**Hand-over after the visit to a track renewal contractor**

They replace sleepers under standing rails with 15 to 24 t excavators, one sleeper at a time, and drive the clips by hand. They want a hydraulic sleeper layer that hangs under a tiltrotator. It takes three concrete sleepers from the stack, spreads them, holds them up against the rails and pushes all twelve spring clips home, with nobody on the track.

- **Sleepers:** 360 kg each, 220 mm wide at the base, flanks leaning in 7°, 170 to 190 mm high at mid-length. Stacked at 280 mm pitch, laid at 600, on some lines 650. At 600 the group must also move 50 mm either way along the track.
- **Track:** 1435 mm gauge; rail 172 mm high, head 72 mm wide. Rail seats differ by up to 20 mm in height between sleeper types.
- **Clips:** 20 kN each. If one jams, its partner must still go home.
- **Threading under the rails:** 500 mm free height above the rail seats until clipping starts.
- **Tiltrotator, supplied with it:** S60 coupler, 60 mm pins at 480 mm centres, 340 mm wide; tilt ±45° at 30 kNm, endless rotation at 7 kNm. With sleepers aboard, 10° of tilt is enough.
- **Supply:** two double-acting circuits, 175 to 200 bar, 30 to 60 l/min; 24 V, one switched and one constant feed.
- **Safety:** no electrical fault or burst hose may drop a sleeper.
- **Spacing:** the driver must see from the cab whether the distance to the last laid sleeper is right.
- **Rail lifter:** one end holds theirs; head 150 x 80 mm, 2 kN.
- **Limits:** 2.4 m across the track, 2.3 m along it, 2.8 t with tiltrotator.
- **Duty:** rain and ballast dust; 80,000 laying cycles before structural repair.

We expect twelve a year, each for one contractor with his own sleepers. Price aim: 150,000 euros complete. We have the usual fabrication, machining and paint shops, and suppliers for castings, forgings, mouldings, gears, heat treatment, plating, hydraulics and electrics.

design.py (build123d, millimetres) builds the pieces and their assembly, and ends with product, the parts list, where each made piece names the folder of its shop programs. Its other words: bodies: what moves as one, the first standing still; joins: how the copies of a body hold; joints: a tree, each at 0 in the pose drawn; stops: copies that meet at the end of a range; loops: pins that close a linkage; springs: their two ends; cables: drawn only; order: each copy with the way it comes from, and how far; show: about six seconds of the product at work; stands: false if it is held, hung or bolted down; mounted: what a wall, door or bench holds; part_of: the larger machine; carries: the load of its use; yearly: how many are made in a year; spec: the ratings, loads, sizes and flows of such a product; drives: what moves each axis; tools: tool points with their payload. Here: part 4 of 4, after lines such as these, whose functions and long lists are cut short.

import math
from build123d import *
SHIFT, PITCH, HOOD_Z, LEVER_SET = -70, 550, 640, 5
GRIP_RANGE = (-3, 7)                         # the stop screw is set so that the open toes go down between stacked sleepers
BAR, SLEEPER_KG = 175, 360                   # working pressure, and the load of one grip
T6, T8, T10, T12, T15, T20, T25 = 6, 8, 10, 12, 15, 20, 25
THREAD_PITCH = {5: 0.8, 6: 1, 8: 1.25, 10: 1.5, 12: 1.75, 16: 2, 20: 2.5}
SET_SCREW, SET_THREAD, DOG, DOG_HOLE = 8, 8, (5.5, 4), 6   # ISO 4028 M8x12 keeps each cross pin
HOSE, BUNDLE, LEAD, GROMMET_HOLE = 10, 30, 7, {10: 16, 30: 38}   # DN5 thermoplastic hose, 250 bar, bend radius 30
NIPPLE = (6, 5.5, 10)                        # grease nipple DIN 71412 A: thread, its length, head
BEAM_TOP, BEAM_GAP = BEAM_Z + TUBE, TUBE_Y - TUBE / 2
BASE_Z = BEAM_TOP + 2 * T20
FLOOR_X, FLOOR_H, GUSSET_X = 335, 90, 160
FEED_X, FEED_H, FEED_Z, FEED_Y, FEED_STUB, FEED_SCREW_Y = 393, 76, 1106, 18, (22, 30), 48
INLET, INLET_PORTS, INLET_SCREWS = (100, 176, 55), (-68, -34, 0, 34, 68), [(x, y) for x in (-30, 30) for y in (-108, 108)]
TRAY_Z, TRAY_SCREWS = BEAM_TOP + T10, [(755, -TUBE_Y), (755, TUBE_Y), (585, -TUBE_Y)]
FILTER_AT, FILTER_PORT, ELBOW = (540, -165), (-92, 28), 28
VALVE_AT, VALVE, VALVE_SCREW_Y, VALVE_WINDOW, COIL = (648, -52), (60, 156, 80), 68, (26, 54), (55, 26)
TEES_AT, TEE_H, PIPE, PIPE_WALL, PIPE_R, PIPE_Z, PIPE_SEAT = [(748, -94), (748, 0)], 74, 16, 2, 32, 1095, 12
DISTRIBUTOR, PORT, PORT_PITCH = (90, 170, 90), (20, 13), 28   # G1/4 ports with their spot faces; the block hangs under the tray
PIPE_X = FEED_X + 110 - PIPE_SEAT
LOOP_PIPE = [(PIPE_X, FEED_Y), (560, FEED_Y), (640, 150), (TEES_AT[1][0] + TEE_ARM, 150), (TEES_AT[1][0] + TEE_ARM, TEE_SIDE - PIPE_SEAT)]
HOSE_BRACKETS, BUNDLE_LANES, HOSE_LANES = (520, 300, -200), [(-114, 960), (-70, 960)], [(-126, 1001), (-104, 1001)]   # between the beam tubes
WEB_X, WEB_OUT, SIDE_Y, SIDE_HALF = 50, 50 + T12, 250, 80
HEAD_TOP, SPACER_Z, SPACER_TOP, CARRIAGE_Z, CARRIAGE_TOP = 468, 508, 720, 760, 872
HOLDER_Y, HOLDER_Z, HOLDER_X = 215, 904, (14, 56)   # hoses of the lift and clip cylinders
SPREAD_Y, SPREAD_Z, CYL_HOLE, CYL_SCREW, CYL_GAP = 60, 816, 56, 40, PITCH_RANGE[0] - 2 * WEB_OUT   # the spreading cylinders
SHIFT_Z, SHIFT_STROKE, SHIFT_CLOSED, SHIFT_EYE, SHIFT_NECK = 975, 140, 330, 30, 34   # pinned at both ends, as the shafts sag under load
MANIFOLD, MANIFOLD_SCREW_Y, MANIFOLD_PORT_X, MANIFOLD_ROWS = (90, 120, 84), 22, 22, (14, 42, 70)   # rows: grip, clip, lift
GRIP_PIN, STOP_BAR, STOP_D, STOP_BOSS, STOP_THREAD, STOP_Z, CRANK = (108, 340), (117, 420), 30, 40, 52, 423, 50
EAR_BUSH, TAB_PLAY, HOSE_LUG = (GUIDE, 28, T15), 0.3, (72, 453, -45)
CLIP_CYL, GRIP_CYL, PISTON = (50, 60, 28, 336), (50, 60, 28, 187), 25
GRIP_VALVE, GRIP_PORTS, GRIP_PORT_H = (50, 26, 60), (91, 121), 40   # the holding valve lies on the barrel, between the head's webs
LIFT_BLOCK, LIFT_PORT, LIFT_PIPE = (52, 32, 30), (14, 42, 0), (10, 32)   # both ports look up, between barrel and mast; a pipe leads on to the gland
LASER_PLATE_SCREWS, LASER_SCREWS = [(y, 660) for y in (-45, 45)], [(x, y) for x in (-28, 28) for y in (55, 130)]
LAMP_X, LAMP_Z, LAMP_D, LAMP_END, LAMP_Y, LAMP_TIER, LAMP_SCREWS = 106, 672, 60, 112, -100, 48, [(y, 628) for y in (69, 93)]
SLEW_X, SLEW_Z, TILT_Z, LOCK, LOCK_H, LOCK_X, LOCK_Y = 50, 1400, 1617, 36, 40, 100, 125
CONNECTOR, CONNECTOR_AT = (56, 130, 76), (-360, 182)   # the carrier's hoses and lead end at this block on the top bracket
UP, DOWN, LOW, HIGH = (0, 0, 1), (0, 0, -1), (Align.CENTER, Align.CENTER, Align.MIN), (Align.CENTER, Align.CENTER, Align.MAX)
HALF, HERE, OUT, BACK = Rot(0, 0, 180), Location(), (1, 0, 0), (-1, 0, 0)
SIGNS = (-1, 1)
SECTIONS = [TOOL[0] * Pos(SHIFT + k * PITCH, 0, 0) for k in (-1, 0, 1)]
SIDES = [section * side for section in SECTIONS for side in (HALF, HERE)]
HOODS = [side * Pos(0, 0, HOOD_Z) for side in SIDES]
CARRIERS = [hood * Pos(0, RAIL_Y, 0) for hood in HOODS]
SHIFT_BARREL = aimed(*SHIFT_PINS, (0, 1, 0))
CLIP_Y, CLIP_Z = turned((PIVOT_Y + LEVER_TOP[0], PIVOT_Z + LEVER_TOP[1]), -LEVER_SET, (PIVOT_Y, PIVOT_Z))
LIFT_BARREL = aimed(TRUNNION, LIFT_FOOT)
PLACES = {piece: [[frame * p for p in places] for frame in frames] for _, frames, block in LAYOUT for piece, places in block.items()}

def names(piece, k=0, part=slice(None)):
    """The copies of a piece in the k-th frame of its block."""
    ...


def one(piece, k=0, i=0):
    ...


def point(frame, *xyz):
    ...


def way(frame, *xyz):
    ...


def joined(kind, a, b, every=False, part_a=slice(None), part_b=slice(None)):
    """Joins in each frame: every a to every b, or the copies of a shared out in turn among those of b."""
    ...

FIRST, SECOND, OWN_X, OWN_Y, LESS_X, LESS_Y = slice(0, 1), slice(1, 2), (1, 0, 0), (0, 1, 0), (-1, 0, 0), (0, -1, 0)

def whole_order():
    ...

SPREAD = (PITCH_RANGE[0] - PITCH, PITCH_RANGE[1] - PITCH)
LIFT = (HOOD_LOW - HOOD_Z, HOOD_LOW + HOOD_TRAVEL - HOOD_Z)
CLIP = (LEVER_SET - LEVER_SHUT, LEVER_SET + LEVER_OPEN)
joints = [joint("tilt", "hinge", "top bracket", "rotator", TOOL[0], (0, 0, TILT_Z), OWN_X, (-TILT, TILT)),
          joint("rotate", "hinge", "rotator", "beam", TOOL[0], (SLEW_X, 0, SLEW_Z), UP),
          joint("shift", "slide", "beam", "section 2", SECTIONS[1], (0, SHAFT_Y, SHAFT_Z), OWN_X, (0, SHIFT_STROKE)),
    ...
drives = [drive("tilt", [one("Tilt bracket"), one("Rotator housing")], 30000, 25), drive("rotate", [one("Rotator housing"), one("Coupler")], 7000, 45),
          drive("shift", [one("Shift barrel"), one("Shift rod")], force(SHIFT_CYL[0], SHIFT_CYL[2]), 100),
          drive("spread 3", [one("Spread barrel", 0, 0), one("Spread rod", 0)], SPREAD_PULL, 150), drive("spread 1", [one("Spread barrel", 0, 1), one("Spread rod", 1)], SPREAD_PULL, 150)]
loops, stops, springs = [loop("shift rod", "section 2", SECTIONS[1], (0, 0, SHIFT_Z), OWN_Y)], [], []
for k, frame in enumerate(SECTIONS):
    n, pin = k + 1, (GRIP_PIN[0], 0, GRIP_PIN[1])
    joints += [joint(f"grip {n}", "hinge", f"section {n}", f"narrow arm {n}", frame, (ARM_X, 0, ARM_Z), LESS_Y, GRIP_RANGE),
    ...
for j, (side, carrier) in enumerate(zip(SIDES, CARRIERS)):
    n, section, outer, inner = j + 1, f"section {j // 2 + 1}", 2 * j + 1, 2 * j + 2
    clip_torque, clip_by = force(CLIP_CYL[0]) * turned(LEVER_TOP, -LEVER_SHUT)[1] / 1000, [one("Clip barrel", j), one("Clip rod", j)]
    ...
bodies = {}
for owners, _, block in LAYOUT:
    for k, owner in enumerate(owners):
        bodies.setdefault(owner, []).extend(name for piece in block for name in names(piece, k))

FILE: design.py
# Welds are MAG fillets; the butt welds of skirts and horns and the groove welds of stubs, hubs and arm shafts are ground flush.
WELDS = [("Cross tube", "Beam tube", True), ("End pad", "Cross tube"), ("End pad", "Beam tube", True), ("Adapter seat", "Beam tube"), ("Shift bracket", "Beam tube", True),
         ("Bracket lug", "Shift bracket"), ("Hose bracket", "Beam tube", False, slice(None), FIRST),
         ("Beam cap", "Beam tube", False, slice(0, 2)), ("Beam cap", "Beam tube", False, slice(2, 4), slice(None, None, -1)), ("Nose flange", "Cross tube", False, FIRST, SECOND),
         ("Hanging plate", "Eye plate"), ("End gusset", "Eye plate"), ("End gusset", "Hanging plate"), ("Travel stop", "Eye plate"), ("Travel stop", "Hanging plate"),
         ("Nose floor", "Nose back"), ("Nose roof", "Nose back"), ("Nose side", "Nose back"), ("Nose side", "Nose floor"), ("Nose side", "Nose roof"),
         ("Adapter cheek", "Adapter base"), ("Adapter floor", "Adapter base"), ("Adapter cheek", "Adapter floor"), ("Coupler pin", "Adapter cheek", True),
         ("Adapter gusset", "Adapter cheek"), ("Adapter gusset", "Adapter base"), ("Feed guard", "Adapter base"), ("Feed guard", "Adapter floor"),
         ("Carriage web", "Tapped flange", False, slice(None), FIRST), ("Carriage web", "Slide boss", True), ("Carriage web", "Carriage top"), ("Hose holder", "Carriage top"),
         ("Spacer web", "Spacer flange", True), ("Spacer side", "Spacer flange", True), ("Spacer side", "Spacer web", True), ("Spacer rib", "Spacer web"),
         ("Head web", "Tapped flange", False, slice(None), SECOND), ("Head side", "Head web", True), ("Arm lug", "Head web", True), ("Head rib", "Head web"), ("Stop boss", "Head web", True),
         ("Laser hood", "Laser plate"), ("Narrow cheek", "Narrow blade"), ("Narrow toe", "Narrow blade"), ("Narrow cheek", "Narrow shaft"), ("Narrow cheek", "Stop bar"),
         ("Narrow stub", "Narrow cheek"), ("Wide stub", "Wide cheek", False, slice(None), slice(None, None, -1)),
         ("Wide cheek", "Wide blade"), ("Blade rib", "Wide blade"), ("Wide toe", "Wide blade"), ("Wide cheek", "Wide shaft"), ("Wide horn", "Wide blade"), ("Wide horn", "Wide shaft"),
         ("Blade rib", "Wide horn", False, slice(None), slice(None, None, -1)),
         ("Rest floor", "Rest end"), ("Rest cheek", "Rest end"), ("Rest cheek", "Rest floor"), ("Spring lug", "Rest cheek"), ("Lower ear", "Rest end"), ("Upper ear", "Rest end"),
         ("Mast side", "Mast tube"), ("Mast side", "Mast back"), ("Mast lug", "Mast tube"), ("Mast lug", "Mast head"), ("Mast head", "Mast tube"), ("Mast tab", "Mast head"), ("Mast foot", "Mast tube"),
         ("Hood skirt", "Hood"), ("Hood bead", "Hood"), ("Guide sleeve", "Hood"), ("Guide sleeve", "Hood skirt"), ("Hood rib", "Hood"), ("Hood rib", "Guide sleeve"), ("Pin tube", "Hood skirt"), ("Hose lug", "Hood"), ("Hanger key", "Hood"),
         ("Carrier side", "Rail rest"), ("Carrier ear", "Ear plate"), ("Jack block", "Carrier side"), ("Lever cheek", "Shoe plate"), ("Lever cheek", "Lever tie"),
         ("Lever cheek", "Lever hub"), ("Clip link", "Link tie")]
PRESSED = [("Shaft bush", "Slide boss"), ("Keeper pin", "Adjusting rod"), ("Narrow stub pin", "Narrow stub"), ("Wide stub pin", "Wide stub"), ("Ear bush", "Carrier ear"),
           ("Rod bush", "Guide sleeve"), ("Lift roll pin", "Pin tube", False, FIRST, SECOND), ("Lever bush", "Lever hub")]
joins = [j for pair in WELDS for j in joined("weld", *pair)] + [j for pair in PRESSED for j in joined("press", *pair)] + joined("glue", "Rest pad", "Rest floor")
joins += [[one("Data plate"), one("Cross tube"), "glue"]]
joins += [[post, one("Carriage top", 1), "weld"] for post in names("Shift post")]
joins += [[one("Feed pipe"), one("Feed union"), "crimp"], [one("Feed pipe"), one("Selector valve"), "crimp"],     # cutting rings under union nuts, which can be undone
          [one("Loop pipe"), one("Feed union", 0, 1), "crimp"], [one("Loop pipe"), one("Coupling tee", 0, 1), "crimp"], [one("Tee plug"), one("Coupling tee"), "crimp"]]

YELLOW, GREY, BLACK, ZINC = "#f5ab1e paint", "#78808e paint", "black paint", "zinc steel"
S355, S235, WEAR, ALLOY = "structural steel S355", "mild steel S235", "wear steel 450 HB", "alloy steel 42CrMo4"
# Every screw and nut is set with medium-strength thread locker; the arm caps' screws are class 10.9, tightened to 60 N m (36 kN), and the ear screws too, to 100 N m (50 kN)
STANDARD = {"Feed screw": "ISO4762 M8x16", "End screw": "ISO4762 M16x40", "Shaft bolt": "ISO4017 M20x40", "Nose bolt": "ISO4017 M12x50", "Nose screw": "ISO4017 M12x30",
            "Nose nut": "ISO4032 M12", "Adapter screw": "ISO4762 M16x60", "Adapter nut": "ISO4032 M16", "Tray screw": "ISO4017 M8x20", "Valve screw": "ISO4762 M8x110",
            "Tee screw": "ISO4017 M10x25", "Manifold screw": "ISO4762 M8x30", "Flange bolt": "ISO4017 M16x40", "Arm cap screw": "ISO4762 M10x35", "Stop screw": "ISO4017 M16x50",
            "Stop nut": "ISO4035 M16", "Barrel screw": "ISO4762 M10x25", "Collar screw": "ISO7380 M10x60", "Rod flange screw": "ISO4762 M10x25",
            "Guard screw": "ISO4762 M12x20", "Laser plate screw": "ISO7380 M10x20", "Laser screw": "ISO7380 M6x16", "Lamp screw": "ISO4762 M6x16", "Rest bolt": "ISO4017 M12x20",
            "Mast screw": "ISO4762 M16x35", "Mast cap screw": "ISO4762 M10x30", "Head bolt": "ISO4017 M12x35", "Foot bolt": "ISO4017 M12x35", "Hanger screw": "ISO7380 M10x20",
            "Jack screw": "ISO4026 M16x100", "Funnel bolt": "ISO4017 M10x20", "Shoe bolt": "ISO4017 M10x30", "Inlet screw": "ISO7380 M10x20", "Ear screw": "ISO4762 M12x40",
            "Pad screw": "ISO4762 M8x25", "Cover screw": "ISO4762 M8x16", "Long post": "ISO4762 M12x30", "Short post": "ISO4762 M12x25"}
OTHER_STOCK = {**dict.fromkeys(("Hood", "Hood skirt", "Funnel", "Right guard", "Left guard", "Laser hood", "Nose floor", "Adapter floor", "Feed guard", "Hose cover"), (S235, YELLOW)),
               **dict.fromkeys(("Narrow blade", "Narrow cheek", "Narrow toe", "Wide blade", "Wide cheek", "Wide horn", "Blade rib", "Wide toe", "Grip link", "Clip link", "Lever cheek", "Rail pad"), (WEAR, YELLOW)),
               **dict.fromkeys(("Narrow shaft", "Wide shaft", "Narrow stub", "Wide stub"), (ALLOY, YELLOW)),
               **dict.fromkeys(("Narrow pin", "Wide pin", "Lever pin", "Link pin", "Lift pin", "Bracket pin", "Post pin"), (ALLOY, ZINC)),
               **dict.fromkeys(("Slide shaft", "Pivot pin", "Centring rod"), (ALLOY, "chrome")), "Adjusting rod": ("steel C45", "chrome"), "Guide rod": ("hardened shaft steel", "chrome"),
               **dict.fromkeys(("Feed pipe", "Loop pipe"), (S355, ZINC)),
               "Roller": ("steel C45", "blackened steel"), "Rest shaft": ("steel C45", ZINC), "Shoe": (WEAR, "#6a5448 paint"),
               "Rest pad": ("rubber NR", "black rubber"), "Buffer": ("rubber NR", "black rubber"), **dict.fromkeys(("Centring spring", "Rest spring"), ("spring steel", "blackened steel"))}
SHARED = {"Narrow stub": "link_stub", "Wide stub": "link_stub", "Link pin": "cylinder_pin",
          "Bracket pin": "shift_pin", "Post pin": "shift_pin", "Narrow shaft": "arm_shaft", "Wide shaft": "arm_shaft", "Narrow pin": "cylinder_pin", "Wide pin": "cylinder_pin", "Lever pin": "cylinder_pin"}


def thread(size, start, end, male=False):
    return {"male": male, "d": size, "pitch": THREAD_PITCH[size], "from": list(start), "to": list(end)}


def bought(name, finish, kilos=None, material="steel", threads=None, **more):
    return {"bought": name, "finish": finish, "material": material, **({"grams": round(kilos * 1000)} if kilos else {}), **({"threads": threads} if threads else {}), **more}


def cylinder(use, name, barrel, rod):
    return {f"{use} barrel": bought(name, BLACK, barrel), f"{use} rod": bought(name, "chrome", rod)}


TELESCOPE = "three-stage double-acting telescopic hydraulic cylinder 45/32/16 x 555, trunnions and both ports on the barrel, cushioned, 250 bar"
TILTROTATOR, FEED, TOWER = "hydraulic tiltrotator with tilt actuator, orbital motor, worm drive, swivel, slip ring, angle sensors and automatic S60 quick coupler", "hydraulic twin bulkhead block with 16 mm unions", "signal tower 24 V 4 W, IP67"
BOUGHT = {
    "Tilt bracket": bought(TILTROTATOR, GREY, 140), "Rotator housing": bought(TILTROTATOR, GREY, 215), "Coupler": bought(TILTROTATOR, GREY, 86),
    "Lock plunger": bought(TILTROTATOR, GREY, 9),
    **cylinder("Shift", "hydraulic cylinder 50/28 x 140 with eyes, 250 bar", 2.9, 1.8), **cylinder("Spread", "hydraulic cylinder 40/25 x 370, front flange, self-aligning rod coupler, 250 bar", 3.5, 2.9),
    **cylinder("Grip", "hydraulic cylinder 50/28 x 36 with load-holding valve, 250 bar", 2.4, 1.3), **cylinder("Clip", "hydraulic cylinder 50/28 x 150 with load-holding valve, 250 bar", 3.2, 2.1),
    **cylinder("Lift", TELESCOPE, 2.0, 0.6), "Outer lift stage": bought(TELESCOPE, "chrome", 1.1), "Inner lift stage": bought(TELESCOPE, "chrome", 0.8),
    "Feed block": bought(FEED, BLACK, 1.4), "Feed union": bought(FEED, ZINC, 0.2),
    "Inlet block": bought("tool half of an automatic coupling, four flat-face nipples 1/2 inch, 250 bar, and a 24 V contact", ZINC, 8),
    "Distributor": bought("hydraulic distributor block, 8 inlets to 18 ports G1/4, with a flow regulator 12 l/min for the shift, 250 bar", "aluminium", 3.4, "aluminium", [thread(8, (0, s * VALVE_SCREW_Y, 0), (0, s * VALVE_SCREW_Y, -24)) for s in SIGNS]),
    "Data plate": bought("self-adhesive aluminium rating plate 100x50x1", "aluminium", material="aluminium"),
    **{f"{use} nipple": bought("grease nipple DIN 71412 A M6", ZINC, threads=[thread(NIPPLE[0], (0, 0, 0), (0, 0, -NIPPLE[1]), True)]) for use in ("Arm", "Mast", "Lever")},
    "Pressure filter": bought("in-line pressure filter with reverse-flow valve, 250 bar, 60 l/min", ZINC, 1.1, threads=[thread(8, (0, 0, 0), (0, 0, -T10), True)]),
    "Selector valve": bought("double 6/2 solenoid selector valve 24 V 30 W, spring return to shift and spread, with load-holding valves and indicator lamp, 250 bar, 60 l/min", ZINC, 5.6),
    "Coupling tee": bought("hydraulic manifold tee G1/2 with 16 mm unions", ZINC, 1.0, threads=[thread(20, (0, 0, TEE_H), (0, 0, TEE_H - 16)), thread(10, (0, 0, 0), (0, 0, 18))]),
    "Quick coupling": bought("flat-face quick coupling 1/2 inch", "blackened steel", 0.4, threads=[thread(20, (0, 0, 0), (0, 0, -14), True)]),
    "Tee plug": bought("blanking plug for a 16 mm cutting-ring union", ZINC),
    "Section manifold": bought("manifold with sequence, pressure-reducing and load-holding valves and flow regulators (spread 11, grip 4 l/min), G1/4 ports, 250 bar", ZINC, 5.8, threads=[thread(8, (0, s * MANIFOLD_SCREW_Y, 0), (0, s * MANIFOLD_SCREW_Y, 20)) for s in SIGNS]),
    "Rangefinder": bought("laser distance sensor 24 V 3 W, IP67", "grey plastic", 0.5, "aluminium", [thread(6, (x, y, 0), (x, y, 12)) for x, y in LASER_SCREWS]),
    "Lamp cap": bought(TOWER, "black plastic", 0.02, "PC"),
    "Lamp base": bought(TOWER, "black plastic", 0.2, "PC"), "Amber lamp": bought(TOWER, "#f07018 plastic", 0.08, "PC"), "Green lamp": bought(TOWER, "#20e030 plastic", 0.08, "PC"),
    "Shaft bush": bought("wrapped bronze bush 60x65x60 with graphite pockets", "bronze", material="bronze"), "Wiper": bought("wiper ISO 6195 A 60x70x6.3", "black rubber", material="rubber NBR"),
    **{f"{use} grommet": bought(f"slit push-in grommet {d}x{GROMMET_HOLE[d]}x6", "black rubber", material="rubber NBR") for use, d in (("Bundle", BUNDLE), ("Beam", HOSE), ("Holder", HOSE), ("Lug", HOSE))},
    "Arm bush": bought("flanged bronze bush 30x36x28 with grease hole and grooves", "bronze", material="bronze"), "Lever bush": bought("wrapped bronze bush 30x34x30 with grease pockets", "bronze", material="bronze"),
    "Rod bush": bought("flanged bronze bush 30x36x40 with graphite plugs", "bronze", material="bronze"), "Ear bush": bought("PTFE-lined wrapped bronze bush 25x28x15", "bronze", material="bronze"),
    "Keeper pin": bought("spring pin ISO 8752 12x60", ZINC), **dict.fromkeys(("Lift roll pin", "Narrow stub pin", "Wide stub pin"), bought("spring pin ISO 8752 6x40", ZINC)),
    **{f"{use} set screw": bought("dog-point set screw ISO 4028 M8x12", "blackened steel", threads=[thread(SET_SCREW, (0, 0, 0), (0, 0, -SET_THREAD), True)])
       for use in ("Narrow", "Wide", "Ear", "Pivot", "Lever", "Link", "Bracket", "Post")},
    "Roller screw": bought("shoulder screw ISO 7379 12x90 M10", ZINC, threads=[thread(10, (0, 0, -90), (0, 0, -106), True)]),
}
pieces = {}
for piece in PLACES:
    material, finish = OTHER_STOCK.get(piece, (S355, YELLOW))
    made = {"folder": SHARED.get(piece, piece.lower().replace(" ", "_")), "material": material, "finish": finish}
    pieces[piece] = BOUGHT.get(piece) or ({"bought": STANDARD[piece]} if piece in STANDARD else made)
pieces["Stop boss"]["threads"] = [thread(16, (0, 0, 2 * WEB_OUT), (0, 0, 2 * WEB_OUT - STOP_THREAD))]


# Supply: the carrier's hoses and lead end at the top bracket's connector block. Two bundles and a lead hang from there across the tilt axis to the rotator's housing, whose
#   valves feed the tilt actuator and the orbital motor. Its swivel and slip ring pass four lines and 24 V to the coupler, which mates with the inlet block as it locks.
# Oil: two double-acting circuits, 175 to 200 bar and 30 to 60 l/min. The first goes by the feed block and its two pipes (the upright quick couplings tap it for testing),
#   the second through the filter, to the selector valve and its distributor. With the coil off, the first works the side shift and the second the spread, and the grips'
#   ports are shut. Only while the driver holds the button does the first work the grips and the second the modules: a blown fuse or a torn lead can't let a sleeper go.
#   Each section's manifold lowers its modules at 40 bar, and passes the full pressure to the clip cylinders once they are down; reversed, it opens and lifts them.
#   A flow regulator in the cap-end line of each shift, spread and grip cylinder acts both ways, and holds its speed whatever the carrier delivers.
#   The holding valves relieve at 250 bar, so a spread cylinder gives way when the shift pushes its section against a travel stop.
# Current: 24 V from the carrier, fused there at 5 A. The switched core feeds the selector valve's coil (1.3 A), the constant core the rangefinder (0.15 A), whose three
#   outputs light the lamps (0.17 A). The carrier's hydraulic lockout stops every drive; the holding valves keep the grips shut and the modules up.
# Each lead has its return core and a sealed plug at each end. A bundle is four hoses in a sleeve, the middle section's six
def hose(diameter, *stations):
    """Stations are (body, frame, point, direction)."""
    return {"d": diameter, "finish": "black rubber", "through": [[body, point(frame, *at), way(frame, *Vector(to).normalized())] for body, frame, at, to in stations]}


def on(body, frame, *stations):
    return [(body, frame, at, to) for at, to in stations]


def down_to_manifold(k, side):
    """Between the spread cylinder and the slide boss."""
    return on(f"section {k + 1}", SECTIONS[k], ((0, side * 103, CARRIAGE_TOP), DOWN), ((0, side * 103, SPACER_TOP), DOWN), ((0, side * PORT_PITCH, MANIFOLD_TOP), DOWN))


def from_valve(y, row, lane=None, brackets=0):
    """Out of the distributor, and along a lane through so many hose brackets."""
    face = (VALVE_AT[0] - DISTRIBUTOR[0] / 2, VALVE_AT[1] + y * PORT_PITCH, BEAM_TOP - DISTRIBUTOR[2] / 2 + row * PORT_PITCH)
    return on("beam", HERE, (face, BACK), *[((at, *lane), BACK) for at in HOSE_BRACKETS[:brackets]])


def from_inlet(port, *stations):
    """Out of the inlet block, and on through the adapter's hose way."""
    return on("beam", HERE, ((SLEW_X + INLET[0] / 2, INLET_PORTS[port], BASE_Z + FLOOR_H + 20 - INLET[2]), OUT), *stations)


def across_tilt(diameter, y):
    """From the carrier's connector down past the tilt axis, to the swivel's inlet."""
    return hose(diameter, *on("top bracket", HERE, ((CONNECTOR_AT[0], y, TILT_Z + CONNECTOR_AT[1]), DOWN)),
                *on("rotator", HERE, ((CONNECTOR_AT[0], y, TILT_Z - 75), DOWN), ((SLEW_X - 232, y, SLEW_Z + 45), OUT)))


SUPPLY, MANIFOLD_TOP, MANIFOLD_SIDE, FILTER_Z = 14, SPACER_Z + MANIFOLD[2], MANIFOLD[1] / 2, TRAY_Z + FILTER_PORT[1]
cables = [
    across_tilt(BUNDLE, -18), across_tilt(BUNDLE, 18), across_tilt(LEAD, 48),
    hose(SUPPLY, *from_inlet(0, ((FLOOR_X - 10, -82, PIPE_Z), OUT), ((FEED_X + 2, -92, 1084), (1, -0.3, 0)), ((FILTER_AT[0] - 50, FILTER_AT[1], FILTER_Z), (1, -0.4, 0)))),
    hose(SUPPLY, *from_inlet(1, ((FLOOR_X - 10, -66, PIPE_Z), OUT), ((FEED_X + 2, -70, 1084), OUT), ((FILTER_AT[0], VALVE_AT[1], FILTER_Z), OUT), ((VALVE_AT[0] - VALVE[0] / 2, VALVE_AT[1], FILTER_Z), OUT))),
    *[hose(SUPPLY, *from_inlet(port, ((FLOOR_X - 20, s * FEED_Y, PIPE_Z), OUT), ((FEED_X - FEED_STUB[1], s * FEED_Y, PIPE_Z), OUT))) for port, s in ((2, -1), (3, 1))],
    hose(BUNDLE, *from_valve(2, -0.5), *on("beam", HERE, ((480, -16, 954), BACK), ((280, -24, 952), BACK), ((205, 50, 956), OWN_Y), ((280, 123, 962), OUT), ((395, 112, 958), OUT)), *down_to_manifold(2, 1)),
    hose(BUNDLE, *from_valve(0, -0.5, BUNDLE_LANES[1], 2), *on("beam", HERE, ((40, -80, 1050), BACK), ((-70, -84, 950), DOWN)), *down_to_manifold(1, -1)),
    hose(BUNDLE, *from_valve(-2, -0.5, BUNDLE_LANES[0], 3), *on("beam", HERE, ((-450, -114, 958), BACK), ((-650, -110, 962), BACK), ((-750, 0, 966), OWN_Y), ((-700, 90, 962), (1, 0.3, -0.3))), *down_to_manifold(0, 1)),
    hose(HOSE, *from_valve(-2.5, 1, HOSE_LANES[0], 3), *on("shift barrel", SHIFT_BARREL, ((-9, 38, 70), OWN_X))),
    hose(HOSE, *from_valve(-1.5, 1, HOSE_LANES[1], 3), *on("beam", HERE, ((-255, -58, 1010), OWN_Y)), *on("shift barrel", SHIFT_BARREL, ((0, 38, SHIFT_CLOSED - 77), UP))),
    hose(LEAD, *from_inlet(4, ((FLOOR_X - 5, 82, 1089), OUT), ((FEED_X, 118, 1084), OUT), ((600, 125, 1066), OUT), ((VALVE_AT[0], VALVE_AT[1] + VALVE[1] / 2 + COIL[0], TRAY_Z + COIL[1]), LESS_Y))),
    hose(LEAD, *from_inlet(4, ((FLOOR_X - 5, 80, 1100), OUT), ((FEED_X, 116, 1095), OUT), ((450, 95, 1040), DOWN), ((400, 85, 985), BACK), ((230, 70, 985), BACK), ((190, 100, 980), OWN_Y), ((240, 130, 980), OUT)),
         *on("section 3", SECTIONS[2], ((-26, 105, 880), DOWN), ((-26, 105, 720), DOWN), ((10, 145, 640), (0.5, 0, -1)), ((56, 110, 590), OUT), ((86, 96, 555), DOWN), ((86, 58, 518), LESS_Y), ((106, 15, 533), (1, -0.5, 1)))),
    hose(LEAD, *on("section 3", SECTIONS[2], ((127, 15, 512), (-1, 0.5, -1)), ((110, 58, 494), OWN_Y), ((114, 110, 540), (0, 1, 1.5)), ((LAMP_X + 4, 138, 640), UP), ((LAMP_X + 4, LAMP_END, LAMP_Z), LESS_Y))),
]
for frame in (SECTIONS[1], SECTIONS[1] * HALF):
    cables += [hose(HOSE, *on("section 2", frame, ((PORT_PITCH, root * PORT_PITCH, MANIFOLD_TOP), UP), ((27, y, 720), UP), ((27, y, 880), UP), (((27 + port) / 2, y + 8, 914), (1, 0.2, 0)), ((port, y + 18, 880), DOWN),
                              ((port, y + 18, 850), DOWN), ((port, SPREAD_Y + 25, SPREAD_Z), LESS_Y)))
               for root, y, port in ((0.5, 98, 100), (1.5, 112, 88))]

for k, frame in enumerate(SECTIONS):
    cables += [hose(HOSE, *on(f"section {k + 1}", frame, ((0, s * MANIFOLD_SIDE, SPACER_Z + MANIFOLD_ROWS[0]), (0, s, 0)), ((0, s * 100, 480), DOWN)),
                    *on(f"grip barrel {k + 1}", frame, ((port - GRIP_PIN[0], s * GRIP_VALVE[0] / 2, GRIP_PIN[1] + GRIP_PORT_H), (0, -s, 0))))
               for s, port in zip(SIGNS, GRIP_PORTS)]
for j, (side, hood, carrier) in enumerate(zip(SIDES, HOODS, CARRIERS)):
    n, section = j + 1, f"section {j // 2 + 1}"
    for s, port in ((-1, 70 - CLIP_Y), (1, CLIP_CYL[3] - 68 - CLIP_Y)):
        rise = lambda x, lane, row: on(section, side, ((s * MANIFOLD_PORT_X, MANIFOLD_SIDE, SPACER_Z + MANIFOLD_ROWS[row]), OWN_Y), ((s * x, 130, 650), UP), ((s * x, 130, 872), UP), ((s * (x + lane) / 2, 165, HOLDER_Z), (s * (lane - x), 60, 0)),
                                       ((s * lane, HOLDER_Y, HOLDER_Z), OWN_Y))
        lift_x, clip_x = HOLDER_X
        # a clip hose hangs in a loop beside the mast, which rolls as the hood rises
        cables += [hose(HOSE, *rise(26, clip_x, 1), *on(section, side, ((s * clip_x, 270, HOLDER_Z), OWN_Y), ((s * clip_x, 322, 850), DOWN)),
                        *on(f"hood {n}", hood, ((s * clip_x, 322, -105), DOWN), ((s * clip_x, 357, -140), OWN_Y), ((s * clip_x, 392, -105), UP), ((s * HOSE_LUG[0], *HOSE_LUG[1:]), OWN_Y),
                            ((s * 64, 510, -42), (-0.3 * s, 1, 0.1))),
                        *on(f"clip barrel {n}", carrier, *[((24, -150, -30), OWN_Y), ((24, port - 110, -36), OWN_Y)] * (s > 0), ((s * 6, port - 6, CLIP_Z + 40), (-s, 1, 0))))]
        cables += [hose(HOSE, *rise(10, lift_x, 2), *on(section, side, ((s * lift_x, 250, HOLDER_Z), OWN_Y), ((s * lift_x, 293, 960), UP), ((s * lift_x, 293, 1165), UP), ((s * lift_x, 350, 1215), OWN_Y)),
                        *on(f"lift barrel {n}", side * LIFT_BARREL, ((s * LIFT_PORT[0], *LIFT_PORT[1:]), UP)))]


def all_of(joint_name, count, value):
    return {f"{joint_name} {k + 1}": value for k in range(count)}


product = {
    "name": "Three-sleeper layer with rail clip modules",
    "yearly": 12,
    "pieces": pieces, "bodies": bodies, "joins": joins, "joints": joints, "loops": loops, "stops": stops, "springs": springs, "drives": drives, "cables": cables,
    "tools": [{"on": one("Narrow blade", k), "at": point(frame, 0, 0, 100), "payload_kg": SLEEPER_KG} for k, frame in enumerate(SECTIONS)],
    "order": whole_order(),
    "show": [{"move": {**all_of("lift", 6, LIFT[1]), **all_of("clip", 6, CLIP[1]), **all_of("grip", 3, GRIP_RANGE[1]), "shift": -SHIFT, "rotate": -25, "tilt": 0,
                       "spread 1": SPREAD[0], "spread 3": SPREAD[0]}, "seconds": 1.8},
             {"move": {**all_of("grip", 3, 0), "tilt": 6}, "seconds": 0.9},
             {"move": {"spread 1": 50, "spread 3": 50, "rotate": 0, "tilt": 0}, "seconds": 1.3},
             {"move": all_of("lift", 6, LIFT[0]), "seconds": 1.2},
             {"move": all_of("clip", 6, CLIP[0]), "seconds": 0.8},
             {"move": {**all_of("clip", 6, CLIP[1]), **all_of("grip", 3, GRIP_RANGE[1])}, "seconds": 0.8}],
    "carries": [{"on": names("Narrow toe", k) + names("Wide toe", k), "newtons": round(SLEEPER_KG * 9.81)} for k in range(3)],
    "stands": False, "mounted": [one("Tilt bracket")], "part_of": "excavator",
    # 1960 kg for the tool; the tiltrotator's 450 kg are an estimate
    "spec": {"grams": 2410000, "size": [2017, 2136, None], "volts": 24,
             "flows": [{"of": "hydraulic oil", "bar": 200, "in": [PIPE_X + 5, FEED_Y, PIPE_Z], "out": [LOOP_PIPE[-1][0], LOOP_PIPE[-1][1] + 5, PIPE_Z], "bore": 10}]},
}
